**Hand-over after the visit: benchtop gel permeation chromatograph**

The customer supplies columns and solvents to polymer makers. It wants to sell a complete chromatograph under its own name, about 200 a year, to plant laboratories that check molar mass every shift. One instrument takes solvent from a bottle and delivers a refractive index signal. Their computer does the rest over RS-232, on a D-sub 9.

What they need:

- **Columns:** three of theirs in series, 300 x 7.5 mm, 326 mm over the ends, with 10-32 ports for 1/16 inch capillary. They are held between room temperature and 50 °C.
- **Flow:** 1 mL/min, very steady, for analysis, and 8 mL/min for flushing with the columns off. The columns run at about 10 MPa. The solvent delivery must bear 41 MPa.
- **Samples:** 100 microlitres, injected by hand through a 22 gauge needle 51 mm long, without opening the instrument. Some laboratories have a sampler standing on the left, and its 1/16 inch line must find a way in.
- **Solvent:** mostly tetrahydrofuran, all day, in rooms of 15 to 30 °C. A leak must be noticed, must stop pumping and heating, and must not reach the electrics.
- **Bottles:** up to 5 kg of them stand on top. If a one-litre bottle breaks there, nothing may run inside.
- **Bench space:** at most 480 mm wide, 700 mm deep and 450 mm high without bottles.
- **Mass:** at most 40 kg, for two people to lift.
- **Service:** columns and pump seals are changed from the front, with the instrument left where it stands.
- **Supply:** 230 V through an IEC C14 inlet. Safety to IEC 61010-1.

We build it in our own sheet-metal and machining shop. Two limits to keep in mind: we can grind only round and flat faces, and our tumbler doesn't take sheets of cabinet size.

## Design

**What the brief asks of the structure**

Three loads size the parts: 41 MPa in the liquid end, 50 N of bottles on the roof, and tetrahydrofuran wherever a joint may weep. Steady flow at 1 mL/min decides the pump, and the columns decide the width.

**1. Columns across the front**

A column with its nuts is 326 + 2 x 7 = 340 mm long. Laid front to back, its far nut would be 340 mm behind the panel, out of a spanner's reach. So the columns lie across the front, in an oven 386 mm wide. That leaves at least 20 mm at each end for capillary bends, and gives a cabinet of 420 mm.

The pump heads and degasser ports sit below the oven. A partition 300 mm behind the front panel separates the wet side from the electrics. A fan blows room air into the rear, so vapour is pushed away from them.

**2. Steady flow: two pistons on cams**

A run through three columns takes up to 40 mL. A syringe pump of 16 mm bore and 200 mm stroke would hold that, but at 41 MPa its piston needs 201 mm² x 41 = 8.2 kN. A single small piston stops delivering while it refills, and the detector would see each pause. Two small pistons avoid both.

- Each piston is 3.175 mm across: 7.92 mm² x 41 MPa = 325 N.
- The stroke is 5 mm. The first 0.18 mm takes up play and brings the head to 10 MPa. Two pistons then deliver 2 x 7.92 x 4.82 = 76 microlitres a turn, so 1 mL/min is 13 rpm and 8 mL/min is 105 rpm.
- Each cam delivers over 210 degrees with 30 degree ramps, so the two flows add up to a constant.
- The cam pushes 325 N of pressure, 63 N of spring and 16 N of seal friction, 404 N in all. At 4.82 mm per half turn (1.53 mm/rad) that is 0.62 N m. If the other cam's squeeze is counted at full load too, it is 1.1 N m. The NEMA 23 stepper with its 15:60 belt is rated at 2.3 N m on the camshaft, up to 130 rpm.
- In the overlap both cams are loaded, each 25 mm from its bearing's middle: 404 N x 25 mm = 10.1 N m. At a cross hole with 74 mm³ of section modulus left, that is 136 MPa. The hole's notch factor of about 2 makes it 272 MPa at the edge, against some 400 MPa that pre-hardened 42CrMo4 endures in rotating bending.

We can't grind a cam curve. The lobe is therefore milled and induction-hardened, and the bore is reamed.

**3. 41 MPa in small, replaceable heads**

Heads and seal housings are 316. Pressure on the 6.35 mm seal bore pushes with 31.7 mm² x 41 = 1.3 kN. Two M4 screws share it, at 650 N / 8.8 mm² = 74 MPa. In A2-70 they yield at 450 MPa, so each can be tightened well beyond 650 N, which keeps the head shut. They are undone from the front, which frees the seals.

The purge valve's tip and the backup rings are PPS-GF40, which stands up to the solvent. One purge block joins both heads and carries the transducer, the outlet filter and the purge valve. The valve's stem is hollow and ends in a Luer cone for a priming syringe.

**4. Injecting through a shut door**

The needle port stands 51 mm out of its block and ends about 15 mm behind the door's face. The door is 135 mm deep at its crown to cover it, with a tapered opening that starts at 20 mm for the syringe.

A door in 1.2 mm steel would weigh 9.4 kg/m², against 4.2 for 4 mm ABS, and would need welded corners. So the door is moulded in ABS and painted. The catch pad would trap the mould's core, so it is glued in.

The hinge is on the right, which keeps the left free for a sampler. The sampler's line enters through a grommet at the front left of the roof. A bought six-port valve, turned 60 degrees by a geared stepper, switches a 100 microlitre loop.

**5. Even column temperature**

The columns lie in grooves of a 250 x 60 x 25 mm aluminium block with two 50 W cartridges. The grooves fall 12 degrees inward, so a column stays in place with its clamps off. A sealed 60 °C cut-out backs up the controller.

**6. A detector that stays still**

The refractometer's bench is milled from one aluminium bar and held at 40 °C, above the warmest room, by its own heater. The inlet capillary is potted into a hairpin groove in its side, so solvent arrives at bench temperature. Bench, case and inlet union share one floor and come out as a unit. A relief valve at 0.35 MPa guards the quartz cell.

**7. Leaks and broken bottles**

- The roof tray holds 412 x 437 x 12 mm = 2.2 litres. The roof runs on over the rear panel and turns up.
- The oven floor drains to a drip tray at the front.
- A leak pan lies under all wet parts inside. It falls 1.2 degrees to the rear and 1 degree to the left, towards a sensor and a drain. Units stand on welded bosses above its overflow level, so no screw hole opens into it.
- Sensors in tray and pan, and a vapour sensor in the oven, each stop the pump and heaters.

**8. Bought parts and lines**

Bought: pistons, seals, check valves, injection valve, pulse damper, vacuum pump, motors, belt, bearings, optics, 24 V 200 W supply and fittings. High-pressure lines are 1.6 mm stainless capillary; most low-pressure lines are PTFE. Cables cross the partition in four grommets. Earth leads meet at one stud on the base.

**Making, at 200 a year**

- Cabinet sheets: laser and brake. DC01 is powder coated; 304 is used where solvent drips. The cut edges of the large sheets that hands meet are brushed, since the tumbler won't take them.
- Heads, housings, purge block and stem: 316, turned or milled, passivated.
- Pump frame, oven block and bench: milled 6061.
- Carriers, cams and shaft: 42CrMo4, turned and milled; carriers and shaft are also ground.
- Door: one injection mould, with a slide for the finger pull.
- Insulation: die-cut foam.

**Assembly**

1. Fit feet and leak pan to the base.
2. Equip the front panel with degasser, damper and valve drive, then fit it.
3. Build the pump on its own frame and slide it into the panel's cut-out.
4. Build and test the detector; fit it and the vacuum pump.
5. Fit the partition with its electronics.
6. Build the oven and plumb the columns.
7. Lower the shell, earth it through the open back, and slide in the rear panel.
8. Fit rim, bottle tray and door.

For service, four screws release the oven cover. The door's lamp has a plug, so the door comes off by itself.

**Check against the brief**

| Target | Verdict |
|---|---|
| 480 x 700 x 450 mm | Met with the door shut: 429 wide over the rim's screw heads, 630 deep (653 with the waste hose's end), 402 high; the sampler line's loose end reaches 443. Width missed while the door opens: about 860 |
| 40 kg | To be tested: estimated at 30 to 33 kg |
| 8 mL/min | Met: 9.9 at 130 rpm |
| Steadiness at 1 mL/min | To be tested |
| 41 MPa | Drive and head screws meet it by calculation; each liquid end to be pressure tested |
| Three columns, to 50 °C | They fit; temperature to be tested |
| 100 microlitres, by hand | Door and port meet it; loop volume to be tested |
| Sampler line | Met: 1.6 mm line, 3 mm bore in the grommet |
| Tetrahydrofuran all day, 15 to 30 °C | To be tested on seals, plastics and drain hoses |
| Refractive index signal | Noise and drift to be tested, also with the columns at 50 °C |
| 5 kg of bottles, one litre spilled | Spill met, 2.2 litres; roof load to be tested |
| Leak noticed, pump and heaters stopped, electrics dry | To be tested |
| Service from the front | Met only where the door has room to open |
| C14 inlet, RS-232 | Inlet and D-sub 9 fitted; data link to be tested |
| IEC 61010-1 | To be tested |

**Weak spots, still open**

- Tetrahydrofuran attacks ABS. Paint protects the door from splashes, but the catch pad, finger pull and hinge filler are bare. Before release these three must be painted too.
- The door needs about 440 mm of free bench on the right to swing open. With the cabinet that is 420 + 440 = 860 mm, against 480 allowed. Before release the buyer has to say: can the laboratories keep this room free, or must the door come off toward the front?
- The cams' pre-compression suits 10 MPa; far from that, ripple grows.
- The cell's PTFE gasket sets, so its screws are tightened again after a warm day.
- There is no emergency stop, only the mains switch at the rear. Bench chromatographs do without one, as their drives run behind covers. The manual, still to be written, must tell the laboratory to keep the mains plug within reach.

For a door that comes off toward the front, a fastening in place of the hinge and a new way for the lamp's wires have to be worked out. The model doesn't have them: its door still swings on the right-hand hinge.

design.py (build123d, millimetres) builds the pieces and their assembly, and ends with product, the parts list, where each made piece names the folder of its shop programs. Its other words: bodies: what moves as one, the first standing still; joins: how the copies of a body hold; joints: a tree, each at 0 in the pose drawn; stops: copies that meet at the end of a range; couples: gears, screws, belts and cables; followers: pushed along until they touch; springs: their two ends; cables: drawn only; order: each copy with the way it comes from, and how far; show: about six seconds of the product at work; yearly: how many are made in a year; spec: the ratings, loads, sizes and flows of such a product; drives: what moves each axis. Part 1 of 6:

FILE: design.py
"""Benchtop gel permeation chromatograph: cabinet, door, twin-piston pump, injector, column oven, degasser and refractometer."""

import functools
import math
from typing import NamedTuple

from build123d import *


UP, DOWN, LEFT, RIGHT, FRONT, BACK = (0, 0, 1), (0, 0, -1), (-1, 0, 0), (1, 0, 0), (0, -1, 0), (0, 1, 0)
SIDES = (-1, 1)
CUT = Mode.SUBTRACT

# Threads and holes
COARSE = {3: 0.5, 4: 0.7, 5: 0.8, 6: 1.0}
CLEAR = {3: 3.4, 4: 4.5, 5: 5.5}
CLINCH_HOLE = {3: 4.2, 4: 5.4, 5: 6.35}
HP_THREAD, HP_PITCH, HP_CORE = 4.83, 0.794, 4.05  # 10-32 UNF port for 1/16 inch capillary
LP_THREAD, LP_PITCH, LP_CORE = 6.35, 0.907, 5.45  # 1/4-28 UNF flat-bottom port
PORT_DEPTH, PORT_THREAD, LP_DEPTH, LP_FULL = 6.7, 5.5, 7, 5.6
FERRULE_D, FERRULE_ANGLE, TUBE_POCKET, HP_WAY = 3.4, 40, (1.65, 2), 0.8  # the standard 10-32 port: cone, pocket on whose floor the tube ends, and way
FERRULE_NOSE = 2  # the cone ends here, in a step to the pocket
FERRULE_SLOPE = 2 * math.tan(math.radians(FERRULE_ANGLE / 2))
FERRULE_CONE = (FERRULE_D - FERRULE_NOSE) / FERRULE_SLOPE
PORT_FLOOR = PORT_DEPTH + (FERRULE_D - TUBE_POCKET[0]) / FERRULE_SLOPE + TUBE_POCKET[1]
WASHER, LOCK = 0.8, 0.5
FLAT = 0.5  # depth of a shaft's flat for a set screw
GROMMET_HOLE, INLET_HOLE, PLUG_HOLE = 18, 6, 8
WELD_PLAY = 0.3  # of a tube in the hole that it is welded into

# Cabinet; its sheets share one datum: the bench under the middle of the front panel
WIDTH, FOOT, TOP = 420, 15, 389
DEPTH = 480
SHEET, SKIN, THIN = 1.5, 1.2, 1.0
EDGE_BREAK = (0.2, 0.5)  # the cut edges of the large sheets that hands meet are brushed to this, and drawn square
INSIDE = WIDTH / 2 - SKIN
FLOOR, CEILING = FOOT + SHEET, TOP - SKIN
PAN_BOSS_D, PAN_BOSS_BORE, PAN_BOSS_LENGTH = 12, 6, 14
DECK = FLOOR + PAN_BOSS_LENGTH  # the top of the leak pan's bosses, above the level at which it would run over
FLANGE = 22
FLANGE_HOLE = 13
PANEL_HALF = 206
POST_LEFT, POST_RIGHT, BAND = 14, 17, 376
RIM_TOP, RIM_LOW, RIM_CORNER, RIM_ANGLE, RIM_RADIUS, RIM_THICK = 402, 390, -8, 19, 580, 2
RIM_SCREWS = [(y, 381) for y in (30, 235, 440)]
PARTITION_Y, FLANGE_TOP, EAVE = 300, 383, 3
BOTTLE_HALF, BOTTLE_Y = 207, (42, DEPTH + 1)
PAN_HALF, PAN_Y, PAN_RIM, PAN_LIP = 200, (2, PARTITION_Y - 1), 14, 6
PAN_FALL = (1.2, 1)  # degrees, to the rear and to the left
PAN_DRAIN, PAN_SENSOR, PAN_BEAD, RELIEF_DRIP = (-186, 285), (-180, 46), (-194, 293), (-195, 285)  # all in the pan's low corner
SOCKET_D, SOCKET_Z, SOCKET_THREAD, PAN_HOSE = 14, (13.5, 20), 8, 9  # the drain's mouth stands 2 proud, so that the sensor's bead is wetted first
VENTS, VENT, VENT_PITCH, VENT_COUNT = [(215, z) for z in (75, 330)], (40, 4), 9, 10
FEET = [(x, y) for x in (-175, 175) for y in (31, 445)]
FRONT_FIXINGS = [(x, FLANGE_HOLE) for x in (-140, 0, 140)]
PARTITION_FIXINGS = [(x, PARTITION_Y + FLANGE_HOLE) for x in (-140, 0, 140)]
REAR_FIXINGS = [(x, DEPTH - FLANGE_HOLE) for x in (-120, 0, 120)]
ROOF_FIXINGS = [(x, FLANGE_HOLE) for x in (-120, 120)]
SHELL_ON_BASE = [(y, FOOT + FLANGE_HOLE) for y in (150, 400)]
SHELL_ON_PARTITION = (PARTITION_Y + FLANGE_HOLE, 200)
SHELL_ON_REAR = (DEPTH - FLANGE_HOLE, 200)
SAMPLE_INLET = (-168, 30)
TRAY_X, TRAY_DEPTH, TRAY_Z = (-167, 190), 80, (19.6, 31.5)
STRIKE_X, STRIKE_Z, STRIKE_WIDTH, STRIKE_LENGTH, STRIKE_PITCH, STRIKE_THICK = -188, 123, 12, 97, 85, 3
EARTH_FRONT, SPARE_FIXING = (-178, 127.5), (-178, 45.5)
CLIP_SCREWS = [(77, z) for z in (45.5, 127.5)]
DRAIN_X, DRAIN_Y, DRAIN_D, DRAIN_BORE, DRAIN_TOP = 90.5, -8.2, 14, 7, (87, -30)
WASTE_UNION, UNION_THREAD, UNION_ENDS = (109, 50), 8, (-17, 6.5)
WINDOWS = [(171.5, z) for z in (85, 116)]
PUMP_CUTOUT = (-75, 68.5, 33.5, 146)

# Hinge and door; the door's own x runs from its middle to the free edge, y from the rim into its depth
HINGE_Z, HINGE_LEAF, HINGE_THICK, HINGE_KNUCKLE, HINGE_PIN, HINGE_ROLL = (76, 376), 17, 1.2, 7.2, 4.6, 25
FILLER_THICK = 3
HINGE_X, HINGE_Y = WIDTH / 2, -SKIN - HINGE_KNUCKLE / 2
FIXED_SCREWS = [(HINGE_X - 11, z) for z in (125, 227, 329)]
LEAF_SCREWS, LEAF_SCREW_X, LEAF_BOTTOM = (100, 176, 279, 355), 10, 90
DOOR_OPEN = 175
DOOR_HALF, DOOR_GAP, DOOR_Z, DOOR_WALL = 210.5, 2.5, (9, 386.5), 4
DOOR_MIDDLE = DOOR_GAP + DOOR_HALF
DOOR_SIDE_DEPTH, DOOR_CROWN_DEPTH = 121, 135  # bowed outer face
DOOR_LAND, DOOR_ARCH = 18, (140, 279, 360)  # flat top at the rim; depth, side and crown height of the sloping roof's last arch
DOOR_CORNER = 7
SKIRT_HALF, SKIRT_CORNER, LEDGE_Z, LEDGE_SLOPE = 200, 20, 47, 0.29
DRAFT, SHUT_OFF = 1, 3  # degrees; the second where the mould's halves shut on each other
DOOR_PORT, PORT_WALL = 20, 3  # the syringe's opening at its inner end
LINER_Y, LINER_HALF, LINER_Z, LINER_NOTCH = 102, 195, (38, 311, 356), (184, 86)
LINER_SCREWS = [(x, z) for z in (58, 279) for x in (-155, 0, 155)]
LINER_HOLE = 5  # under its washer; takes up the scatter of the door's shrinkage
LINER_SLOT = (127, 38, 20)  # x, length, width; level with the needle port
RIB, BOSS = 2.4, 10
HOSE_Y, HOSE_D, HOSE_END = 116, 12, 13
GUSSET_X, GUSSET_Y, GUSSET_Z = 198.5, (37, 92), (55, 76)
WIRE_NOTCH = -120
LAMP, LAMP_LENGTH = (-164, 10), 16
COUPLER, COUPLER_SIZE = (50, 130), (7.5, 14, 5.5)  # the lamp's socket on the wall by the hinge
PULL_Y, PULL_Z, PULL_THICK, PULL_WALL, PULL_CORNER = (28, 72), (84, 176), 18, 5, 2
PULL_RIBS, PULL_RIB = (-16, 16), (2, 1.5)
PULL_POCKET = (PULL_Y[1] - PULL_Y[0] - 2 * PULL_WALL, PULL_Z[1] - PULL_Z[0] - 2 * PULL_WALL, 6, 15)  # width, height, corner, depth
PAD_Y, PAD_Z, PAD_THICK, PAD_BLEND = (1, 28), (80, 160), 14, 12.5
CATCH_Z, CATCH_LENGTH, CATCH_THICK, CATCH_DEPTH, CATCH_SCREW_Y = 120, 55, 11, 22, 9

# Pump; its own x and z are measured from the middle between the pistons
PUMP_X, PUMP_Z, HEAD_PITCH = 4.5, 88.5, 78
HEADS = (-HEAD_PITCH / 2, HEAD_PITCH / 2)
FACE_PLATE, FACE_Y, FACE_HOLE, FACE_NOTCH = (-78, 63, -52.5, 55.5), 2.5, 45, (14, 61)
HEAD_D, HEAD_FLAT, HEAD_LENGTH, HEAD_SCREWS = 42, 12.3, 20, 31
PISTON_D, PISTON_BORE, STROKE = 3.175, 3.4, 5
SEAL_D, SEAL_LENGTH, BACKUP_LENGTH, PILOT_D, PILOT_LENGTH = 6.35, 3, 1.5, 12, 2
BACKUP_D, BACKUP_BORE = SEAL_D - 0.05, 3.25
CHAMBER_END, VALVE_AT = 14.5, 12
HOUSING_LENGTH, SPIGOT_LENGTH = 12, 3
FRAME_Y = FACE_Y + SHEET
HEAD_Y = FRAME_Y - HOUSING_LENGTH
VALVE_THREAD, VALVE_PITCH, VALVE_NECK, VALVE_PORT, VALVE_STUB, VALVE_HEX, VALVE_LENGTH = 8, 0.75, 7, 7.5, 8, 10, 17
CARTRIDGE_D, CARTRIDGE_LENGTH, CARTRIDGE_SEAT, CARTRIDGE_WAY, FILTER_SEAL = 4.75, 6, 4, 1.2, 0.6
PURGE_HALF, PURGE_Z, PURGE_LENGTH, PURGE_CORNER = 15, (17, 52), 36.5, 4
STEM_Z, MANIFOLD_Z, MANIFOLD_AT, SEAT_DEPTH = 40.5, 29, 26.5, 25
RISER_Z, GAUGE_THREAD, GAUGE_PORT, GAUGE_BOSS, GAUGE_HOLE = 32.5, 16, 8.5, 8, 22  # M16 x 1.5 port in a boss
GAUGE_Z = (STEM_Z + RISER_Z) / 2
GAUGE_NOSE, GAUGE_SPIGOT, GAUGE_GLAND, GAUGE_GAP, GAUGE_SEAL = 14.4, 11, 1.6, 0.6, 2  # the seal is squeezed by a fifth
PURGE_SCREWS = [(x, 21.5) for x in (-10.5, 10.5)]
STEM_LENGTH, STEM_D, STEM_THREAD, STEM_SEAL, STEM_FLAT = 47, 8, 10, 8, 12
STEM_LIFT, STOP_AT, STOP_D, STOP_LENGTH = 2, 25.5, 3, 12  # the stop screw ends the stem's lift while its O-ring is still in the bore
STEM_PORT_DEPTH, RING_MOUTH, RING_ANGLE = 12.5, 8.7, 20  # the O-ring's lead-in to ISO 3601-2, between the stop screw and the ring's travel
LUER_MOUTH, LUER_DEPTH, LUER_TAPER = 4.29, 7.5, 0.06  # ISO 80369-7 female cone
TIP_D, TIP_LENGTH, TIP_PROUD, TIP_POINT, SEAT_D = 4, 3.5, 1.5, 1.2, 2  # a 90 degree cone
KNOB_D, KNOB_DISC, KNOB_HEIGHT, KNOB_WING, KNOB_BORE, KNOB_SCREW = 30, 6, 20, (13, 8.5, 28), 18, 9.5
TEE_HALF, TEE_Z, TEE_LENGTH, TEE_CORNER, TEE_PORT_Z, TEE_CROSS = 12.5, (-34, -17), 18.5, 3, -27.5, 6
TEE_SCREWS = [(x, -20.8) for x in (-8, 8)]
LEAK_SENSOR, LEAK_WIRE = (-55, -44), (-HEAD_PITCH / 2, -26.5)
# Pump drive
FRAME_HALF, FRONT_BLOCK_Z, FRONT_BLOCK = 60, (-52, 54), 24
GUIDE_Y, GUIDE_BLOCK, GUIDE_HALF = 68, 16, 31
BUFFER, PUMP_FEET_Y = 15, (48, 215)
PLATE, PLATE_END, PLATE_Z = 10, 272, (DECK + BUFFER - PUMP_Z, 35)
CARRIER_D, BUSH_D, BUSH_LENGTH = 16, 22, 16
CARRIER_Y, CARRIER_LENGTH, COLLAR, ROLLER_AT, FORK = 12, 93, (27, 46, 50), 86, (7, 75)
GLAND_THREAD, GLAND_LENGTH, GLAND_HEAD, GLAND_HEX, HOLDER_D, HOLDER_FLANGE = 10, 12, 3, 12, 5, 3
ROLLER_D, ROLLER_WIDTH, ROLLER_PIN = 19, 6, (6, 35)
ROLLER_SHIM = (9, 6.1, (FORK[0] - ROLLER_WIDTH) / 2)  # backs the inner ring on the fork's far cheek as the pin is pressed in, and keeps the outer ring clear of it
CAM_BASE, CAM_WIDTH, CAM_HUB, CAM_HUB_LENGTH, CAM_PIN = 25, 10, 22, 10, 4
DELIVERY, RAMP = 210, 30  # degrees of a cam's turn; the two deliveries overlap by the ramp, so that their sum is even
SQUEEZE, SQUEEZE_ANGLE = 0.18, 15  # before it delivers, a piston takes up its play and brings the head's 100 microlitres to the columns' 10 MPa
CAM_Y = CARRIER_Y + ROLLER_AT + CAM_BASE + STROKE
CAM_PHASES = (98.8, 278.8)
SHAFT_D, JOURNAL_D, SHAFT_ENDS, BEARING_D, BEARING_WIDTH = 12, 10, (-76, 92), 26, 8
BEARING_SEAT = BEARING_D + 0.01  # H7 for a 6000 bearing: the outer ring slides in, and only the inner one is pressed on
BELT_PITCH, BELT_WIDTH, BELT_TEETH, MOTOR_TEETH, CAM_TEETH, BELT_CENTRES = 3, 9, 100, 15, 60, 91.21
BELT_X, MOTOR_Y, MOTOR_HOLES, MOTOR_PILOT, MOTOR_SHAFT, TENSION = 77.5, CAM_Y + BELT_CENTRES, 47.14, 38.1, 6.35, 6  # NEMA 23 face
DISC_D, DISC_SLOTS = 56, 24
SPRING_D, SPRING_WIRE, SPRING_COILS, SPRING_FREE, SPRING_SEAT = 27, 2, 4, 55, 2.5  # 51 to 63 N against 16 N of seal friction
SENSOR_Y, SENSOR_SCREWS = CAM_Y + 31, 20
FRAME_SCREWS = [(FRAME_Y + FRONT_BLOCK / 2, z) for z in (-34, 24)] + [(GUIDE_Y + GUIDE_BLOCK / 2, z) for z in (-15, 15)]
FRAME_DOWELS = [(FRAME_Y + FRONT_BLOCK / 2, z) for z in (-20, 12)] + [(GUIDE_Y + GUIDE_BLOCK / 2, z) for z in (-25, 25)]
DOWEL_D, DOWEL_SLOT = 4, (4.02, 1)  # each block's upper dowel lies in a slot of this width and run, which points to the lower one
DOWEL_HOLES, DOWEL_SLOTS = FRAME_DOWELS[::2], FRAME_DOWELS[1::2]
TIE_BAR, TIE_BAR_D = (261, 0), 16
PLATE_WINDOW, MOTOR_WINDOW = (48, 0, 24, 44), (MOTOR_Y - 10, 0, 56, 46)
PUMP_FEET = [(PUMP_X + s * (FRAME_HALF + PLATE / 2), y) for s in SIDES for y in PUMP_FEET_Y]

# Oven and injector
OVEN_X, OVEN_Z, OVEN_DEPTH, OVEN_LIP = (-195, 191), (187, 321), 80, 338
COVER_SCREWS = [(x, 332) for x in (-168, -56, 56, 168)]
OVEN_FLOOR_Z, OVEN_RIM, OVEN_GLAND, GLAND_SLEEVE, GLAND_D, GLAND_BORE = 188, 9, (-81, -45), 13, 14, 10
OVEN_FLOOR_SCREWS = [(x, 197) for x in (-160, 0, 160)]
NEEDLE_X, NEEDLE_Z, PORT_BLOCK_HALF, PORT_BLOCK_LOW, PORT_BLOCK_Y = -118.5, 169, 15.5, 157, (-73, 0)
PORT_BLOCK_SCREWS, PORT_BLOCK_OUTLET, PORT_BLOCK_HANGERS = (-56, -20), -54, [(NEEDLE_X, z) for z in (163, 182)]
PORT_BLOCK_NOSE = (183, 11)  # top and length of its lower front end
NEEDLE_PROUD, NEEDLE_IN, NEEDLE_D, NEEDLE_CAP = 51, 8, 6, (8.5, 9)
NEEDLE_PITCH, SLEEVE_D, SLEEVE_IN, SLEEVE_FERRULE = 0.5, 3, 14, 2
FUNNEL, FUNNEL_ANGLE, CAP_WALL = (5, 0.8), 60, 4  # leads a 22 gauge needle, 51 long, into the sleeve
NEEDLE_BORE = SLEEVE_D + 0.1
# Inside the oven
BLOCK_Z, BLOCK_HALF, BLOCK_HEIGHT, BLOCK_THICK, SPACER = 235, 125, 60, 25, 10
COLUMN_D, COLUMN_PITCH, COLUMN_HALF = 10, 20, 163
COLUMNS = (-COLUMN_PITCH, 0, COLUMN_PITCH)
COLUMN_AXIS, GROOVE_SLOPE = 21, 12  # the grooves fall inward, so that a column stays in with the clamps off
LANDS = [y + COLUMN_PITCH / 2 + 0.5 for y in COLUMNS[:2]]
BLOCK_SCREWS, BLOCK_SEAT = [(x, y) for x in (-90, 90) for y in LANDS], 14
CLAMPS = (-60, 60)
HEATER_D, HEATER_LENGTH, HEATER_AT = 6, 30, 7
CLAMP_THICK = 3
CUTOUT_X, CUTOUT_SCREWS, PROBE_X = -20, 24, 110
OVEN_FAN, OVEN_FAN_HOLES = (60, 292), 32
OVEN_GROMMETS, OVEN_UNION = [(-172, 290), (165, 290)], (-182, 266)
DAMPER, DAMPER_D, DAMPER_LENGTH, DAMPER_SPIGOT, DAMPER_SCREWS, DAMPER_PORT_PITCH = (-52, 292), 56, 34, 28, 42, 14
VAPOUR_SENSOR, VAPOUR_THREAD, VAPOUR_LENGTH = (150, 217), 12, 20
INJECTOR_X, INJECTOR_Z, INJECTOR_HOLE, INJECTOR_SCREWS, INJECTOR_BODY, INJECTOR_SHAFT = -125.5, 290, 32, 48, 40, 20
BRACKET_SCREWS = [(INJECTOR_X + s * 45.5, 349) for s in SIDES]
BRACKET_HALF, BRACKET_WEB, GEAR_Y, GEAR_PCD = 54, 318, 53, 28
COUPLING_Y, COUPLING_D, COUPLING_BORE, HUB_LENGTH, TENON, SLIDER, COUPLING_GAP = 10.5, 25, 8, 10, (6, 4.5), 11, 0.5
COUPLING_LENGTH = 2 * (HUB_LENGTH + COUPLING_GAP) + SLIDER
FLAG_LENGTH, SWITCH_Y, SWITCH_Z = 10, COUPLING_Y + HUB_LENGTH / 2, INJECTOR_Z + 19  # the switch stands 1 over the flag's head
FOAM = 8

# Degasser
DEGASSER_X, DEGASSER_Z, DEGASSER_PORTS, PORT_PLATE, PORT_PLATE_SCREWS = 126.5, 96, (12.5, 8), (15, 31), 13
STATUS_LAMPS = [(167, z) for z in (88, 112)]
STATUS_SCREWS = [(186, z) for z in (46.5, 165.5)]
# Behind the panel
CHAMBER_WIDTH, CHAMBER_HEIGHT, CHAMBER_LENGTH, CHAMBER_AT, CHAMBER_D, CHAMBER_DEPTH, SPOOL_D = 38, 76, 86, 48, 56, 33, 16
CHAMBER_RING, CHAMBER_LID, CHAMBER_CORNER, COIL_D, TAIL_D, BARB_STUB = 64, 5, 3, 48, 2, 10
TAIL_SCREW, TAIL_FERRULE, TAIL_CONE, TAIL_KEY = 6, 1.5, (4, 60), (2.5, 2.5)  # lengths of screw and ferrule's collar; the cone's mouth and angle; the socket's size and depth
LID_SCREWS = [(CHAMBER_AT + a * 30, b * 30) for a in SIDES for b in SIDES]
VACUUM_TUBE, BARB_STEM, BARB_RIDGE = 5, 2.7, 3.4  # tube of 2.5 bore, which also grips the 3.2 port of the vacuum sensor
STATUS_BOARD, STATUS_AT, STATUS_HOLES, STATUS_STANDOFF = (24, 100), (160, 100), [(0, -45), (0, 45)], 16
VACUUM_X, VACUUM_Y, VACUUM_SHAFT, EXHAUST = 155, 180, 31, (185, 270)
VACUUM_FEET = [(VACUUM_X + a * 28, VACUUM_Y + b * 50) for a in SIDES for b in SIDES]

# Refractometer
BENCH_X, BENCH_Y, BENCH_LENGTH, BENCH_WIDTH, BENCH_HEIGHT, BENCH_LID = -148, 162, 180, 46, 38, 2
TUNNEL_Y, TUNNEL_WIDTH, TUNNEL_DEPTH, TUNNEL_CORNER, LENS_SLOT = (-84, 80), 24, 26, 5, (-52, 7, 34)
BENCH_FEET = [(a * 17, b * 78) for a in SIDES for b in SIDES]
BENCH_LID_SCREWS = [(a * 17.5, b * 70) for a in SIDES for b in SIDES]
CELL_AT, BEAM_Z, SLIT_THICK = -68, (30.5, 19.5), 0.5
CASE_FLOOR = DECK + SHEET
BENCH_Z = CASE_FLOOR + SPACER
LENS_WIDTH, LENS_Z = 32, 25
CELL, PRISM, CELL_WALL, CELL_WINDOW = (10, 12, 18), (1.5, 7), 0.35, (1, 6)  # a chamber's legs and height; its offset from the diagonal; the mask's slot
CELL_MASK, CELL_RISER, CELL_BORE = (18, TUNNEL_DEPTH - 0.5), (0.4, -0.7), 0.5  # the riser feeds a chamber through its floor
CELL_PORTS = {"sample in": (1.5, 2), "sample out": (1.5, -1), "reference in": (-1.5, -2), "reference out": (-1.5, 1)}
CELL_CAP, CELL_CAP_CORNER, CELL_SCREWS = (23, 11, 4), 1, [(8 * s, -2 * s) for s in SIDES]
CELL_GASKET, CELL_GASKET_SQUEEZE, CELL_GASKET_HOLE = 1, 0.1, 1.5
BRAZE_SOCKET, OUTLET_LAP, INLET_LAP = 1.7, 2.5, 6  # for 1/16 inch steel capillary
ZERO_THREAD, ZERO_PITCH, ZERO_LENGTH, ZERO_ACCESS = 3, 0.35, 10, (BENCH_Y + LENS_SLOT[0], BENCH_Z + LENS_Z)
PLUNGER_D, PLUNGER_LENGTH, PLUNGER_PIN, PLUNGER_STROKE = 4, 15, 1.5, 1.5
EXCHANGER_Y, EXCHANGER_Z, EXCHANGER_GROOVE, EXCHANGER_WAY = (-66, 45), (20, 31), 2, 8
BENCH_PROBE_Y, BENCH_SET_SCREW, CELL_DRAIN = -42, 18, -77.5
AMPLIFIER, AMPLIFIER_Z, AMPLIFIER_HOLES, AMPLIFIER_SPACER = (64, 44), 22, [(-17.5, 0), (17.5, 0)], 5
CASE_HALF, CASE_Y, CASE_TOP, CASE_FOOT, CASE_TONGUE = 48, (56, 281), 104, 16, 15
CASE_MOUNTS = [(a * 31, b * 55) for a in SIDES for b in SIDES]
CASE_UNION, CASE_TAB, CASE_SLOT = (BENCH_X + 31, BENCH_Z + EXCHANGER_Z[1]), 14, 8.5  # half widths of the union's tab and of the slot that clears its nut
CASE_FIXINGS = [(BENCH_X, CASE_Y[0] - 9), (BENCH_X, CASE_Y[1] + 9)]
CASE_GROMMETS = [(BENCH_X, BENCH_Y + CELL_AT), (BENCH_X, 264), (BENCH_X + 31, 145)]
CASE_HOLE, CASE_BORE = 8, 4  # the grommets close on what passes
SOLENOID, MANIFOLD, MANIFOLD_PITCH = (-170, 160), (56, 20, 16), 11

# Electrics
SUPPLY, SUPPLY_HOLES = (-92, 295), [(a * 75, b * 25) for a in SIDES for b in SIDES]
DRIVE, DRIVE_HOLES = (-70, 135), [(-56, 0), (56, 0)]
CONTROLLER, CONTROLLER_AT, CONTROLLER_STANDOFF = (160, 100), (118, 290), 10
CONTROLLER_HOLES = [(a * 75, b * 45) for a in SIDES for b in SIDES]
CONTROLLER_PLUGS = {
    "supply": (-72, -22), "drive": (-72, 14), "detector": (-59, 40), "solenoid": (-43, 40), "cam": (-31, 40), "pressure": (-16, 40), "leak": (-3, 40), "valve switch": (9, 40),
    "valve motor": (24, 40), "vacuum motor": (41, 40), "degasser": (60, 40), "heater": (72, 22), "probe": (73, 5), "oven fan": (73, -7), "case fan": (-50, -42), "data": (50, -42),
    "pan leak": (-36, -42), "vapour": (-23, -42), "bench probe": (-10, -42), "bench heater": (4, -42),
}
AMPLIFIER_PLUG, STATUS_PLUG, LAMP_PLUG, VACUUM_SENSOR = (0, -17.5), (-7, 28), (7, 30), (0, -28)
BOARD = 1.6
PARTITION_GROMMETS = [(x, 205) for x in (-40, 30, 150, 90)]
MAINS, EARTH_REAR, EARTH_PARTITION, DATA_SOCKET = (-150, 90), (-100, 110), (-150, 222), (140, 230)
DATA_CUTOUT, DATA_CORNER, DATA_FLANK = (20.5, 11.4), 3.4, 80  # D-sub 9, IEC 60807: the cut-out for mounting from behind, which lets the plug's shell in
EARTH_BASE, EARTH_SHELL = (-70, 420), (420, 150)
STAR_LUGS = {name: 18 + 72 * k for k, name in enumerate(("supply", "rear", "shell", "partition", "front"))}  # on the base's stud, and the way that each points
INLET_LUG = 126
CASE_FAN, CASE_FAN_HOLES = (-90, 295), 71.5


def at(x, y, z, way=UP, turn=0):
    """A place whose +z points along way."""
    return Plane((x, y, z), BACK if way[0] else RIGHT, way).location * Rot(0, 0, turn)


def block(x, y, z, mode=Mode.ADD):
    """A box between the given pairs of coordinates."""
    with Locations((sum(x) / 2, sum(y) / 2, sum(z) / 2)):
        Box(*(abs(b - a) for a, b in (x, y, z)), mode=mode)


def about(half, middle=0):
    return middle - half, middle + half


def rod(d, z0, z1, place=Location(), mode=Mode.ADD):
    with Locations(place * Pos(0, 0, (z0 + z1) / 2)):
        Cylinder(d / 2, abs(z1 - z0), mode=mode)


def hexagon(across_flats, z0, z1, place=Location(), mode=Mode.ADD):
    with BuildSketch(Plane(place * Pos(0, 0, z0))) as section:
        RegularPolygon(across_flats / 2, 6, major_radius=False)
    extrude(section.sketch, z1 - z0, mode=mode)


def spin(profile, mode=Mode.ADD):
    """Revolves a list of (diameter, z) about z."""
    with BuildSketch(Plane.XZ) as section:
        with BuildLine():
            Polyline([(d / 2, z) for d, z in profile], close=True)
        make_face()
    revolve(section.sketch, Axis.Z, mode=mode)


def solid_of(profile):
    """A turned outline closed over the axis."""
    return [(0, profile[0][1]), *profile, (0, profile[-1][1])]


def pierce(d, way, level, spots, reach=4):
    """Round holes through a sheet that lies square to way at that level."""
    for spot in spots:
        point = list(spot)
        point.insert([abs(v) for v in way].index(1), level)
        rod(d, -reach, reach, at(*point, way), CUT)


def fold(plane, points, thick, span, radii=None):
    """A sheet bent along points, its metal to their left, from span[0] to span[1] across the plane."""
    line = [Vector(p) for p in points]
    ways = [(b - a).normalized() for a, b in zip(line, line[1:])]
    normals = [Vector(-w.Y, w.X) for w in (ways[0], *ways, ways[-1])]
    other = [p + (a + b) * (thick / (1 + a.dot(b))) for p, a, b in zip(line, normals, normals[1:])]
    with BuildSketch(plane.offset(span[0])) as section:
        with BuildLine():
            Polyline(*line, *other[::-1], close=True)
        make_face()
        for k, radius in enumerate(radii or [thick] * (len(line) - 2), 1):
            outer, inner = (line[k], other[k]) if ways[k - 1].cross(ways[k]).Z > 0 else (other[k], line[k])
            fillet(section.vertices().sort_by_distance(outer)[0], radius + thick)
            fillet(section.vertices().sort_by_distance(inner)[0], radius)
    extrude(section.sketch, span[1] - span[0], dir=plane.z_dir)


ACROSS = Plane(origin=(0, 0, 0), x_dir=UP, z_dir=BACK)  # sections as (z, x), drawn out along y


def pan(x, y, z, back=0):
    """A tray of thin sheet, whose back may be higher. Its four corners are TIG-welded tight, and drawn as bent"""
    (left, right), (front, rear), (low, high) = x, y, z
    fold(ACROSS, [(high, right), (low, right), (low, left), (high, left)], THIN, (front + 2 * THIN, rear - 2 * THIN))
    fold(Plane.YZ, [(front, high), (front, low), (rear, low), (rear, back or high)], THIN, (left + 2 * THIN, right - 2 * THIN))
    for wall in (front, rear - THIN):
        block(x, (wall, wall + THIN), (low + 2.5 * THIN, high))
    for wall in (left, right - THIN):
        block((wall, wall + THIN), (front + 1.2 * THIN, rear - 1.2 * THIN), (low + 2.5 * THIN, high))


REAM_SHORT = 0.6


class Bore(NamedTuple):
    """A hole that starts at a point and runs along way; kind is drill, flat (flat floor), cone (a ferrule's seat) or ream."""

    at: tuple
    way: tuple
    d: float
    depth: float
    kind: str = "drill"
    thread: float = 0
    pitch: float = 0
    full: float = 0


def tapped(point, way, size, full):
    pitch = COARSE[size]
    return Bore(point, way, round(size - pitch, 1), full + 3 * pitch, "drill", size, pitch, full)


def hp_port(point, way):
    return Bore(point, way, HP_CORE, PORT_DEPTH, "cone", HP_THREAD, HP_PITCH, PORT_THREAD)


def lp_port(point, way):
    return Bore(point, way, LP_CORE, LP_DEPTH, "flat", LP_THREAD, LP_PITCH, LP_FULL)


def valve_port(point, way):
    return Bore(point, way, VALVE_THREAD - VALVE_PITCH, VALVE_PORT, "flat", VALVE_THREAD, VALVE_PITCH, VALVE_PORT - 1.2)


def drill(bores):
    for bore in bores:
        rod(bore.d, 0, bore.depth, at(*bore.at, bore.way), CUT)
        if bore.kind == "ream":  # the drill goes further than the reamer
            rod(bore.d - 0.2, 0, bore.depth + REAM_SHORT, at(*bore.at, bore.way), CUT)
        if bore.kind == "cone":
            with Locations(at(*bore.at, bore.way) * Pos(0, 0, bore.depth + FERRULE_CONE / 2)):
                Cone(FERRULE_D / 2, FERRULE_NOSE / 2, FERRULE_CONE, mode=CUT)
            rod(TUBE_POCKET[0], 0, PORT_FLOOR, at(*bore.at, bore.way), CUT)
        if bore.thread:
            rod(bore.thread, 0, bore.full, at(*bore.at, bore.way), CUT)


def plate(width, height, thick, holes=(), corner=0):
    """A flat piece about the origin, with holes as (x, y, diameter)."""
    with BuildPart() as flat:
        with BuildSketch():
            RectangleRounded(width, height, corner) if corner else Rectangle(width, height)
            for x, y, d in holes:
                with Locations((x, y)):
                    Circle(d / 2, mode=CUT)
        extrude(amount=thick)
    return flat.part


def shifted(centre, spots):
    return [(centre[0] + a, centre[1] + b) for a, b in spots]


def square(pitch):
    return [(a * pitch / 2, b * pitch / 2) for a in SIDES for b in SIDES]


# ---------------------------------------------------------------- Cabinet

OVEN_BLOCK_FIXINGS = shifted((0, BLOCK_Z), BLOCK_SCREWS)
INJECTOR_FIXINGS = [(INJECTOR_X + s * INJECTOR_SCREWS / 2, INJECTOR_Z) for s in SIDES]
DAMPER_FIXINGS = shifted(DAMPER, [(0, s * DAMPER_SCREWS / 2) for s in SIDES])
OVEN_FAN_FIXINGS = shifted(OVEN_FAN, square(OVEN_FAN_HOLES)[::3])
STRIKE_FIXINGS = [(STRIKE_X, STRIKE_Z + s * STRIKE_PITCH / 2) for s in SIDES]
PORT_PLATE_FIXINGS = [(DEGASSER_X, DEGASSER_Z + s * PORT_PLATE_SCREWS / 2) for s in SIDES]
PANEL_NUTS = [*FIXED_SCREWS, *COVER_SCREWS, *STRIKE_FIXINGS, *CLIP_SCREWS, SPARE_FIXING, *OVEN_FLOOR_SCREWS, *OVEN_BLOCK_FIXINGS, *INJECTOR_FIXINGS]
BENCH_FIXINGS = shifted((BENCH_X, BENCH_Y), BENCH_FEET)
SOLENOID_FIXINGS = shifted(SOLENOID, [(-9, 0), (9, 0)])
MAINS_FIXINGS = shifted(MAINS, [(-20, 0), (20, 0)])  # IEC 60320 C14 inlet
DATA_FIXINGS = shifted(DATA_SOCKET, [(-12.5, 0), (12.5, 0)])  # D-sub 9
DETECTOR_FEET, CELL_LEAK = shifted((BENCH_X, BENCH_Y), CASE_MOUNTS), (BENCH_X, BENCH_Y + CELL_DRAIN)
DECK_FIXINGS = PUMP_FEET + VACUUM_FEET + DETECTOR_FEET
PAN = Pos(-PAN_HALF, PAN_Y[1], FLOOR + 0.1) * Rot(-PAN_FALL[0], -PAN_FALL[1], 0)


def pan_floor(x, y):
    """The height of the leak pan's floor there."""
    floor = Plane(PAN).offset(THIN)
    return floor.origin.Z - (Vector(x, y, floor.origin.Z) - floor.origin).dot(floor.z_dir) / floor.z_dir.Z


def in_pan(spots):
    """Spots of the cabinet's plan, measured from the pan's low corner."""
    return [tuple(round(v, 2) for v in Plane(PAN).to_local_coords(Vector(x, y, pan_floor(x, y))))[:2] for x, y in spots]


def make_base():
    """Channel that carries everything"""
    with BuildPart() as base:
        block(about(INSIDE - 2 * SHEET), (0, DEPTH), (FOOT, FLOOR))
        fold(ACROSS, [(FOOT + FLANGE, INSIDE), (FOOT, INSIDE), (FOOT, -INSIDE), (FOOT + FLANGE, -INSIDE)], SHEET, (FLANGE + 2, DEPTH - FLANGE - 2))
        pierce(CLINCH_HOLE[5], UP, FOOT, FEET)
        pierce(CLEAR[4], UP, FOOT, FRONT_FIXINGS + PARTITION_FIXINGS + REAR_FIXINGS + DECK_FIXINGS + [EARTH_BASE])
        pierce(PAN_BOSS_BORE + 0.5, UP, FOOT, [EXHAUST])
        pierce(SOCKET_D + 2, UP, FOOT, [PAN_DRAIN])
        for s in SIDES:
            pierce(CLINCH_HOLE[4], RIGHT, s * INSIDE, SHELL_ON_BASE)
    return base.part


def make_leak_pan():
    """Lies under all wet parts in the cabinet, and falls to its origin, the corner with sensor and drain; each hole is welded shut round a boss"""
    front = PAN_Y[0] - PAN_Y[1]
    with BuildPart() as tray:
        pan((0, 2 * PAN_HALF), (front, 0), (0, PAN_RIM))
        block((0, 2 * PAN_HALF), (front, front + 1.1 * THIN), (PAN_LIP, PAN_RIM), CUT)  # the front wall passes under the pump's face
        pierce(PAN_BOSS_D + WELD_PLAY, UP, 0, in_pan([*DECK_FIXINGS, EXHAUST]))
        pierce(SOCKET_D + WELD_PLAY, UP, 0, in_pan([PAN_DRAIN]))
    return tray.part


def make_pan_boss():
    """Stands on the base and rises through the pan, so that screws, rubber mounts and the exhaust stay out of what it holds"""
    return make_ring(PAN_BOSS_D, PAN_BOSS_BORE, PAN_BOSS_LENGTH)


SOCKET_LENGTH = SOCKET_Z[1] - SOCKET_Z[0]
SOCKET_BORE = Bore((0, 0, 0), UP, SOCKET_THREAD - 1, SOCKET_LENGTH, "drill", SOCKET_THREAD, 1, SOCKET_LENGTH)


def make_drain_socket():
    with BuildPart() as socket:
        rod(SOCKET_D, 0, SOCKET_LENGTH)
        drill([SOCKET_BORE])
    return socket.part


def make_front_panel():
    with BuildPart() as panel:
        fold(Plane.YZ, [(FLANGE, CEILING), (0, CEILING), (0, FLOOR), (FLANGE, FLOOR)], SHEET, about(PANEL_HALF))
        block(PUMP_CUTOUT[:2], about(4), PUMP_CUTOUT[2:], CUT)
        for s in SIDES:  # windows for the degasser's ports
            block(about(6, DEGASSER_X + s * (DEGASSER_PORTS[0] + 0.5)), about(4), about(14.5, DEGASSER_Z), CUT)
        pierce(CLINCH_HOLE[4], BACK, 0, PANEL_NUTS)
        pierce(CLINCH_HOLE[3], BACK, 0, OVEN_FAN_FIXINGS)
        pierce(CLEAR[4], BACK, 0, [EARTH_FRONT, *STATUS_SCREWS, *BRACKET_SCREWS, *PORT_BLOCK_HANGERS, *DAMPER_FIXINGS])
        pierce(CLEAR[3], BACK, 0, PORT_PLATE_FIXINGS)
        pierce(GROMMET_HOLE, BACK, 0, WINDOWS + OVEN_GROMMETS)
        pierce(UNION_THREAD + 0.5, BACK, 0, [WASTE_UNION, OVEN_UNION])
        pierce(DAMPER_SPIGOT + 0.5, BACK, 0, [DAMPER])
        pierce(VAPOUR_THREAD + 0.5, BACK, 0, [VAPOUR_SENSOR])
        pierce(INJECTOR_HOLE + 0.3, BACK, 0, [(INJECTOR_X, INJECTOR_Z)])
        pierce(CLINCH_HOLE[4], UP, FLOOR, FRONT_FIXINGS)
        pierce(CLINCH_HOLE[4], UP, TOP, ROOF_FIXINGS)
    return panel.part


def make_drip_tray():
    """Its front corners are TIG-welded shut with the seam to the panel, and drawn as bent"""
    (left, right), (low, high) = TRAY_X, TRAY_Z
    with BuildPart() as tray:
        fold(ACROSS, [(high, right), (low, right), (low, left), (high, left)], THIN, (2 * THIN - TRAY_DEPTH, 0))
        fold(Plane.YZ, [(-TRAY_DEPTH, high), (-TRAY_DEPTH, low), (0, low)], THIN, (left + 2 * THIN, right - 2 * THIN))
        block(TRAY_X, (-TRAY_DEPTH, THIN - TRAY_DEPTH), (low + 2.5 * THIN, high))  # the front lip closes the corners
        for x in (left, right - THIN):
            block((x, x + THIN), (1.2 * THIN - TRAY_DEPTH, 0), (low + 2.5 * THIN, high))
    return tray.part


def make_shell():
    half = WIDTH / 2
    with BuildPart() as shell:
        fold(ACROSS, [(FOOT, -half), (TOP, -half), (TOP, half), (FOOT, half)], SKIN, (SKIN, DEPTH))
        # The roof runs on over the rear panel and turns up, so that a spill stays outside
        fold(Plane.YZ, [(DEPTH - 10, CEILING), (DEPTH + EAVE, CEILING), (DEPTH + EAVE, RIM_TOP)], SKIN, about(half - 2 * SKIN))
        fold(Plane.XY, [(-half, 10), (-half, -SKIN), (POST_LEFT - half, -SKIN)], SKIN, (FOOT, BAND - 0.5))
        fold(Plane.XY, [(half - POST_RIGHT, -SKIN), (half, -SKIN), (half, 10)], SKIN, (FOOT, BAND - 0.5))
        fold(Plane.YZ, [(10, TOP), (-SKIN, TOP), (-SKIN, BAND)], SKIN, about(half - 2 * SKIN))
        pierce(CLEAR[4], BACK, 0, FIXED_SCREWS)
        pierce(CLEAR[4], UP, TOP, ROOF_FIXINGS)
        pierce(INLET_HOLE, UP, TOP, [SAMPLE_INLET])
        pierce(CLEAR[4], RIGHT, -half, [EARTH_SHELL])
        pierce(PLUG_HOLE, RIGHT, -half, [ZERO_ACCESS])
        with BuildSketch(Plane.YZ), Locations(*VENTS), GridLocations(VENT_PITCH, 0, VENT_COUNT, 1):  # they air the wet side
            SlotOverall(*VENT, 90)
        extrude(amount=half, both=True, mode=CUT)
        for s in SIDES:
            pierce(CLEAR[4], RIGHT, s * half, [*SHELL_ON_BASE, SHELL_ON_PARTITION, SHELL_ON_REAR])
            pierce(CLINCH_HOLE[3], RIGHT, s * half, RIM_SCREWS)
    return shell.part


def make_bottle_tray():
    """Lies on the roof inside the rim, and holds a spill of 2 litres"""
    with BuildPart() as tray:
        pan(about(BOTTLE_HALF), BOTTLE_Y, (TOP, RIM_TOP))
    return tray.part


def make_top_rim():
    """Rail round the top that keeps the bottles' tray on it."""
    half = WIDTH / 2 + RIM_THICK
    apex = RIM_CORNER - half * math.tan(math.radians(RIM_ANGLE))
    with BuildPart() as rim:
        fold(Plane.XY, [(-half, DEPTH + EAVE), (-half, RIM_CORNER), (0, apex), (half, RIM_CORNER), (half, DEPTH + EAVE)], RIM_THICK, (BAND + 0.3, RIM_TOP), [RIM_THICK, RIM_RADIUS, RIM_THICK])
        block(about(WIDTH), (2 * apex, -0.5), (BAND, RIM_LOW), CUT)  # the door swings under the bow
        for s in SIDES:
            pierce(CLEAR[3], RIGHT, s * half, RIM_SCREWS)
    return rim.part


def make_partition():
    """Wall between the wet side and the electrics, up to the roof, which it carries"""
    y, low = PARTITION_Y, FOOT + FLANGE + 3
    with BuildPart() as wall:
        fold(Plane.YZ, [(y + FLANGE, CEILING), (y, CEILING), (y, FLOOR), (y + FLANGE, FLOOR)], SHEET, about(INSIDE - 2 * SHEET))
        fold(Plane.XY, [(-INSIDE, y + FLANGE), (-INSIDE, y), (INSIDE, y), (INSIDE, y + FLANGE)], SHEET, (low, FLANGE_TOP))
        pierce(CLINCH_HOLE[4], UP, FLOOR, PARTITION_FIXINGS)
        for s in SIDES:
            pierce(CLINCH_HOLE[4], RIGHT, s * INSIDE, [SHELL_ON_PARTITION])
        pierce(GROMMET_HOLE, BACK, y, PARTITION_GROMMETS)
        pierce(CLEAR[4], BACK, y, [EARTH_PARTITION, *shifted(SUPPLY, SUPPLY_HOLES)])
        pierce(CLEAR[3], BACK, y, SOLENOID_FIXINGS)
        pierce(CLINCH_HOLE[4], BACK, y, shifted(DRIVE, DRIVE_HOLES))
        pierce(CLINCH_HOLE[3], BACK, y, [PAN_SENSOR, *shifted(CONTROLLER_AT, CONTROLLER_HOLES)])
    return wall.part


def data_cutout():
    with BuildSketch() as cutout:
        Trapezoid(*[size - 2 * DATA_CORNER for size in DATA_CUTOUT], DATA_FLANK, rotation=180)
        offset(amount=DATA_CORNER)
    return cutout.sketch


def make_rear_panel():
    """Slides in under the roof. Its fan blows inward, which keeps vapour from the electrics"""
    cutout = data_cutout()
    with BuildPart() as panel:
        fold(Plane.YZ, [(DEPTH - FLANGE, FLOOR), (DEPTH, FLOOR), (DEPTH, CEILING), (DEPTH - FLANGE, CEILING)], SKIN, about(INSIDE - 2 * SKIN))
        fold(Plane.XY, [(INSIDE, DEPTH - FLANGE), (INSIDE, DEPTH), (-INSIDE, DEPTH), (-INSIDE, DEPTH - FLANGE)], SKIN, (FLOOR + 4, FLANGE_TOP))
        with BuildSketch(Plane.XZ.offset(-DEPTH)):
            for k in range(-5, 6):
                with Locations((CASE_FAN[0], CASE_FAN[1] + 6.5 * k)):
                    SlotOverall(round(2 * math.sqrt(38**2 - (6.5 * k) ** 2)), 4, 0)
            with Locations((80, 90)), GridLocations(9, 0, 16, 1):
                SlotOverall(50, 4, 90)
            with Locations(MAINS):
                RectangleRounded(27.5, 47.5, 1)
            with Locations(DATA_SOCKET):
                add(cutout)
        extrude(amount=SKIN, mode=CUT)
        pierce(CLEAR[4], BACK, DEPTH, [EARTH_REAR, *shifted(CASE_FAN, square(CASE_FAN_HOLES))])
        pierce(CLEAR[3], BACK, DEPTH, MAINS_FIXINGS + DATA_FIXINGS)
        pierce(CLINCH_HOLE[4], UP, FLOOR, REAR_FIXINGS)
        for s in SIDES:
            pierce(CLINCH_HOLE[4], RIGHT, s * INSIDE, [SHELL_ON_REAR])
    return panel.part

def make_strike():
    return plate(STRIKE_WIDTH, STRIKE_LENGTH, STRIKE_THICK, [(0, s * STRIKE_PITCH / 2, CLEAR[4]) for s in SIDES], 1)


def make_hinge_filler():
    return plate(POST_RIGHT - 2, HINGE_Z[0] - 0.5 - FLOOR, FILLER_THICK, corner=1)


# ---------------------------------------------------------------- Door

LEAN = math.tan(math.radians(DRAFT))
PORT_X = HINGE_X - NEEDLE_X - DOOR_MIDDLE + 2  # the needle port's way through the shut door
LAMP_TOP = DOOR_Z[1] - LAMP[1] * LEAN
DOOR_BORES = [Bore((*LAMP, LAMP_TOP + 1), DOWN, 6.2, DOOR_WALL + 3)]
FREE_WALL = Pos(DOOR_HALF - DOOR_WALL, 0, 0) * Rot(0, 0, DRAFT)  # inner face of the wall at the free edge
HINGE_WALL = Pos(DOOR_WALL - DOOR_HALF, 0, 0) * Rot(0, 0, -DRAFT)


def door_section(y, inset, side, crown):
    """The door's outline at depth y, with an arched top from side to crown."""
    half = DOOR_HALF - inset - y * LEAN
    with BuildSketch(Plane.XZ.offset(-y)) as section:
        with BuildLine():
            Polyline((-half, side), (-half, -30), (half, -30), (half, side))
            ThreePointArc((half, side), (0, crown), (-half, side)) if crown > side else Line((half, side), (-half, side))
        make_face()
    return section.sketch


def door_plan(half, inset, corner):
    """The door from above, with its bowed face."""
    bow = DOOR_CROWN_DEPTH - DOOR_SIDE_DEPTH
    radius = (DOOR_HALF**2 + bow**2) / (2 * bow)
    with BuildSketch(Plane.XY.offset(-40)) as plan:
        with BuildLine():
            Polyline([(s * (half - inset - y * LEAN), y) for s, y in ((-1, 150), (-1, -10), (1, -10), (1, 150))], close=True)
        make_face()
        with Locations((0, DOOR_CROWN_DEPTH - radius)):
            Circle(radius - inset, mode=Mode.INTERSECT)
        if corner:
            fillet(plan.vertices().group_by(Axis.Y)[-1], corner - inset)
    return plan.sketch


@functools.cache
def door_body(inset):
    """The door as a solid that runs on below its lower edge; with the wall as inset, the room inside it."""
    top, (depth, side, crown) = DOOR_Z[1] - inset, DOOR_ARCH
    rim, knee, ledge = -inset / 4, DOOR_LAND - inset / 4, LEDGE_Z + 1.04 * inset
    with BuildPart() as step:  # the skirt stands back from the side walls
        with BuildSketch(Plane.YZ):
            Polygon((-5, -35), (150, -35), (150, ledge + 150 * LEDGE_SLOPE), (-5, ledge - 5 * LEDGE_SLOPE), align=None)
        extrude(amount=DOOR_HALF + 5, both=True)
        extrude(door_plan(SKIRT_HALF, inset, SKIRT_CORNER), 200, dir=UP, mode=CUT)
    with BuildPart() as body:
        sections = [door_section(y, inset, top - y * LEAN, 0) for y in (rim, knee)]
        loft([*sections, door_section(depth, inset, side - 1.4 * inset, crown - 1.03 * inset)], ruled=True)
        extrude(door_plan(DOOR_HALF + 10, inset, 0), 450, dir=UP, mode=Mode.INTERSECT)
        face = body.faces().sort_by(Axis.Y)[-1]
        eaves = [e for e in body.edges() if abs(e.center().X) > 200 and e.center().Z > side and e.bounding_box().size.Y > 10]
        fillet([*eaves, *[e for e in face.edges() if e.center().Z > -29]], DOOR_CORNER - inset)
        add(step.part, mode=CUT)
        for z in LEAF_SCREWS:  # flutes that carry the hinge's inserts
            start = rim - 1 if inset else 9
            with BuildSketch(Plane.XZ.offset(-start)):
                with Locations((-DOOR_HALF - 2, z)):
                    RectangleRounded(20 + 2 * inset, 8 + 2 * inset, 2 + inset)
            extrude(amount=-150, taper=-DRAFT, mode=CUT)
    return body.part


@functools.cache
def door_core():
    """The room inside the door, less ribs and bosses, with the pins for the inserts."""
    back = LINER_Y + SHEET
    with BuildPart() as ribs:
        for z in {z for _, z in LINER_SCREWS}:
            with BuildSketch(Plane.YZ):
                Polygon(*[(y, z + s * (RIB / 2 + (y - back) * LEAN / 2)) for s, y in ((-1, back + 1), (-1, 140), (1, 140), (1, back + 1))], align=None)
            extrude(amount=DOOR_HALF, both=True)
        for x, z, d, y, draft in [*[(x, z, BOSS, back, DRAFT) for x, z in LINER_SCREWS], (PORT_X, NEEDLE_Z, DOOR_PORT + 2 * PORT_WALL, back + 2, SHUT_OFF)]:
            with BuildSketch(Plane.XZ.offset(-y)):
                with Locations((x, z)):
                    Circle(d / 2)
            extrude(amount=-36, taper=-draft)
        for x, d, (low, high) in ((PORT_X, HOSE_D, (40, NEEDLE_Z)), (WIRE_NOTCH, 6, (270, 290))):  # notches for the drain and the lamp's wires
            with BuildSketch(Plane.XY.offset(low)):
                with Locations((x, HOSE_Y)):
                    Circle(d / 2)
                Polygon((x - d / 2 - 0.5, HOSE_Y - 20), (x + d / 2 + 0.5, HOSE_Y - 20), (x + d / 2, HOSE_Y), (x - d / 2, HOSE_Y), align=None)
            extrude(amount=high - low, mode=CUT)
        with BuildSketch(Plane.XZ.offset(-GUSSET_Y[0])), Locations((GUSSET_X, sum(GUSSET_Z) / 2)):  # gusset on the ledge under the pull
            Rectangle(RIB, GUSSET_Z[1] - GUSSET_Z[0])
        extrude(amount=GUSSET_Y[0] - GUSSET_Y[1], taper=-DRAFT)
    with BuildPart() as core:
        add(door_body(DOOR_WALL))
        add(ribs.part, mode=CUT)
        for x, z in LINER_SCREWS:
            with BuildSketch(Plane.XZ.offset(1 - back)), Locations((x, z)):
                Circle(2.5)
            pin = extrude(amount=-7.5)
            extrude(pin.faces().sort_by(Axis.Y)[-1], 12 if x else 20, taper=DRAFT)
        for z in LEAF_SCREWS:
            rod(5, -1, 7.5, at(LEAF_SCREW_X - DOOR_MIDDLE, 0, z, BACK))
    return core.part


def door_port():
    """The opening through which a syringe reaches the needle port"""
    with BuildPart() as opening:
        with BuildSketch(Plane.XZ.offset(-LINER_Y - SHEET - 2)):
            with Locations((PORT_X, NEEDLE_Z)):
                Circle(DOOR_PORT / 2)
        extrude(amount=-40, taper=-SHUT_OFF)
    return opening.part


def door_window():
    """The opening of the finger pull in the free side wall"""
    with BuildPart() as opening:
        with BuildSketch(Plane(FREE_WALL * at(0, sum(PULL_Y) / 2, sum(PULL_Z) / 2, RIGHT))):
            RectangleRounded(*PULL_POCKET[:3])
        extrude(amount=70, taper=-SHUT_OFF)
    return opening.part


def door_underside():
    """All below the door's lower edge. The mould's halves shut on each other along it, so it rises from the rim"""
    rise = math.tan(math.radians(SHUT_OFF))
    with BuildPart() as below:
        with BuildSketch(Plane.YZ):
            Polygon((-10, -50), (160, -50), (160, DOOR_Z[0] + 160 * rise), (-10, DOOR_Z[0] - 10 * rise), align=None)
        extrude(amount=DOOR_HALF + 10, both=True)
    return below.part


def door_moulding():
    with BuildPart() as door:
        add(door_body(0))
        for tool in (door_core(), door_port(), door_window(), door_underside()):
            add(tool, mode=CUT)
    return door.part


def make_door():
    """Painted against solvent splashes."""
    with BuildPart() as door:
        add(door_moulding())
        drill(DOOR_BORES)
    return door.part


def make_liner():
    (low, shoulder, crown), (notch_x, notch_z) = LINER_Z, LINER_NOTCH
    with BuildPart() as liner:
        with BuildSketch() as outline:
            with BuildLine():
                edge = [(LINER_HALF, shoulder), (LINER_HALF, notch_z), (notch_x, notch_z), (notch_x, low)]
                Polyline(*edge, *[(-x, z) for x, z in edge[::-1]])
                ThreePointArc((-LINER_HALF, shoulder), (0, crown), (LINER_HALF, shoulder))
            make_face()
            fillet([v for v in outline.vertices() if abs(abs(v.X) - notch_x) + abs(v.Y - notch_z) < 0.1], 9)
            with Locations((LINER_SLOT[0], NEEDLE_Z)):
                SlotOverall(*LINER_SLOT[1:], mode=CUT)
            with Locations(*LINER_SCREWS):
                Circle(LINER_HOLE / 2, mode=CUT)
        extrude(amount=SHEET)
    return liner.part


def make_door_pull():
    """Finger pocket behind the window in the door's side; it opens toward +z."""
    with BuildPart() as pull:
        with BuildSketch():
            RectangleRounded(PULL_Y[1] - PULL_Y[0], PULL_Z[1] - PULL_Z[0], PULL_CORNER)
        extrude(amount=-PULL_THICK)
        with BuildSketch():
            RectangleRounded(*PULL_POCKET[:3])
        extrude(amount=-PULL_POCKET[3], mode=CUT)
        for y in PULL_RIBS:
            block(about((PULL_Y[1] - PULL_Y[0]) / 2), about(PULL_RIB[0] / 2, y), (-PULL_THICK - PULL_RIB[1], -PULL_THICK))
    return pull.part


PAD_BORES = [Bore((CATCH_SCREW_Y - sum(PAD_Y) / 2, sum(PAD_Z) / 2 - CATCH_Z, PAD_THICK), DOWN, 2.3, 9)]


def pad_section():
    """The catch's pad blends into the wall above and below."""
    length = PAD_Z[1] - PAD_Z[0]
    with BuildSketch(Plane.YZ) as section:
        Rectangle(length, PAD_THICK, align=(Align.CENTER, Align.MIN))
        with Locations([(s * length / 2, PAD_THICK) for s in SIDES]):
            Circle(PAD_BLEND, mode=CUT)
    return section.sketch


def make_catch_pad():
    with BuildPart() as pad:
        extrude(pad_section(), (PAD_Y[1] - PAD_Y[0]) / 2, both=True)
        drill(PAD_BORES)
    return pad.part


# ---------------------------------------------------------------- Pump: liquid end

HEAD_PROFILE = [(HEAD_D - 0.6, 0), (HEAD_D, 0.3), (HEAD_D, HEAD_LENGTH - 0.5), (HEAD_D - 1, HEAD_LENGTH)]
SEAL_END = PILOT_LENGTH + BACKUP_LENGTH + SEAL_LENGTH
HEAD_SEATS = [(PILOT_D + 0.6, 0), (PILOT_D, 0.3), (PILOT_D, PILOT_LENGTH + 0.1), (SEAL_D + 0.6, PILOT_LENGTH + 0.1), (SEAL_D, PILOT_LENGTH + 0.6), (SEAL_D, SEAL_END)]
HEAD_CHAMBER = Bore((0, 0, 0), UP, PISTON_BORE, CHAMBER_END, "flat")
HEAD_BOLTS = [(s * HEAD_SCREWS / 2, 0) for s in SIDES]
HEAD_BORES = [
    *[valve_port((0, s * HEAD_FLAT, VALVE_AT), (0, -s, 0)) for s in SIDES],
    *[Bore((0, s * (HEAD_FLAT - VALVE_PORT), VALVE_AT), (0, -s, 0), CARTRIDGE_WAY, HEAD_FLAT - VALVE_PORT) for s in SIDES],  # through 3.1 of metal, which bears the valve's seating force
    *[Bore((x, y, HEAD_LENGTH), DOWN, 8, 4.4, "flat") for x, y in HEAD_BOLTS],
    *[Bore((x, y, HEAD_LENGTH), DOWN, CLEAR[4], HEAD_LENGTH) for x, y in HEAD_BOLTS],
]


def make_pump_head():
    with BuildPart() as head:
        spin(solid_of(HEAD_PROFILE))
        block(about(HEAD_D), about(HEAD_FLAT), about(HEAD_D), Mode.INTERSECT)
        spin(solid_of(HEAD_SEATS), CUT)
        drill([HEAD_CHAMBER, *HEAD_BORES])
    return head.part


PILOT_TOP = HOUSING_LENGTH + PILOT_LENGTH
HOUSING_PROFILE = [
    (BUSH_D - 0.82, -SPIGOT_LENGTH), (BUSH_D - 0.03, 0.4 - SPIGOT_LENGTH), (BUSH_D - 0.03, 0), (HEAD_D - 0.6, 0), (HEAD_D, 0.3),
    (HEAD_D, HOUSING_LENGTH - 0.3), (HEAD_D - 0.6, HOUSING_LENGTH), (PILOT_D - 0.03, HOUSING_LENGTH), (PILOT_D - 0.03, PILOT_TOP - 0.3), (PILOT_D - 0.63, PILOT_TOP),
]
HOUSING_SEATS = [(SEAL_D + 0.6, -SPIGOT_LENGTH), (SEAL_D, 0.5 - SPIGOT_LENGTH), (SEAL_D, SEAL_LENGTH + 0.5 - SPIGOT_LENGTH)]
HOUSING_WAY = Bore((0, 0, -SPIGOT_LENGTH), UP, PISTON_BORE, SPIGOT_LENGTH + PILOT_TOP)
HOUSING_BORES = [
    *[Bore((x, y, HOUSING_LENGTH), DOWN, CLEAR[4], HOUSING_LENGTH) for x, y in HEAD_BOLTS],
    Bore((0, -HEAD_FLAT, HOUSING_LENGTH / 2), BACK, 2.5, HEAD_FLAT),  # weep hole
]


def make_seal_housing():
    with BuildPart() as housing:
        spin(solid_of(HOUSING_PROFILE))
        block(about(HEAD_D), about(HEAD_FLAT), about(HEAD_D), Mode.INTERSECT)
        spin(solid_of(HOUSING_SEATS), CUT)
        drill([HOUSING_WAY, *HOUSING_BORES])
    return housing.part


RETAINER_PROFILE = [(BUSH_D - 0.9, 0), (BUSH_D - 0.2, 0.35), (BUSH_D - 0.2, FRONT_BLOCK + SPRING_SEAT - BUSH_LENGTH - SPIGOT_LENGTH - 0.15)]
RETAINER_LENGTH = RETAINER_PROFILE[-1][1]
RETAINER_BORES = [Bore((0, 0, RETAINER_LENGTH), DOWN, CARRIER_D + 1, RETAINER_LENGTH - 1, "flat"), Bore((0, 0, RETAINER_LENGTH), DOWN, 4, RETAINER_LENGTH)]


def make_seal_retainer():
    """Cup between bush and seal housing, which keeps the rear seal in its seat"""
    with BuildPart() as cup:
        spin(solid_of(RETAINER_PROFILE))
        drill(RETAINER_BORES)
    return cup.part


def make_backup_ring():
    """Keeps the seal from creeping into the gap round the piston"""
    with BuildPart() as ring:
        rod(BACKUP_D, 0, BACKUP_LENGTH)
        rod(BACKUP_BORE, 0, BACKUP_LENGTH, mode=CUT)
    return ring.part


VALVE_STUB_PROFILE = [(VALVE_NECK, 0), (VALVE_THREAD, 0.5), (VALVE_THREAD, VALVE_STUB - 2), (VALVE_NECK, VALVE_STUB - 2), (VALVE_NECK, VALVE_STUB)]
VALVE_SEAT = Bore((0, 0, 0), UP, CARTRIDGE_D + 0.05, CARTRIDGE_SEAT, "flat")
INLET_WAY, OUTLET_WAY = Bore((0, 0, 0), UP, 1.5, VALVE_LENGTH - LP_DEPTH + 0.5), Bore((0, 0, 0), UP, HP_WAY, VALVE_LENGTH - PORT_FLOOR + 0.5)
INLET_PORT, OUTLET_PORT = lp_port((0, 0, VALVE_LENGTH), DOWN), hp_port((0, 0, VALVE_LENGTH), DOWN)
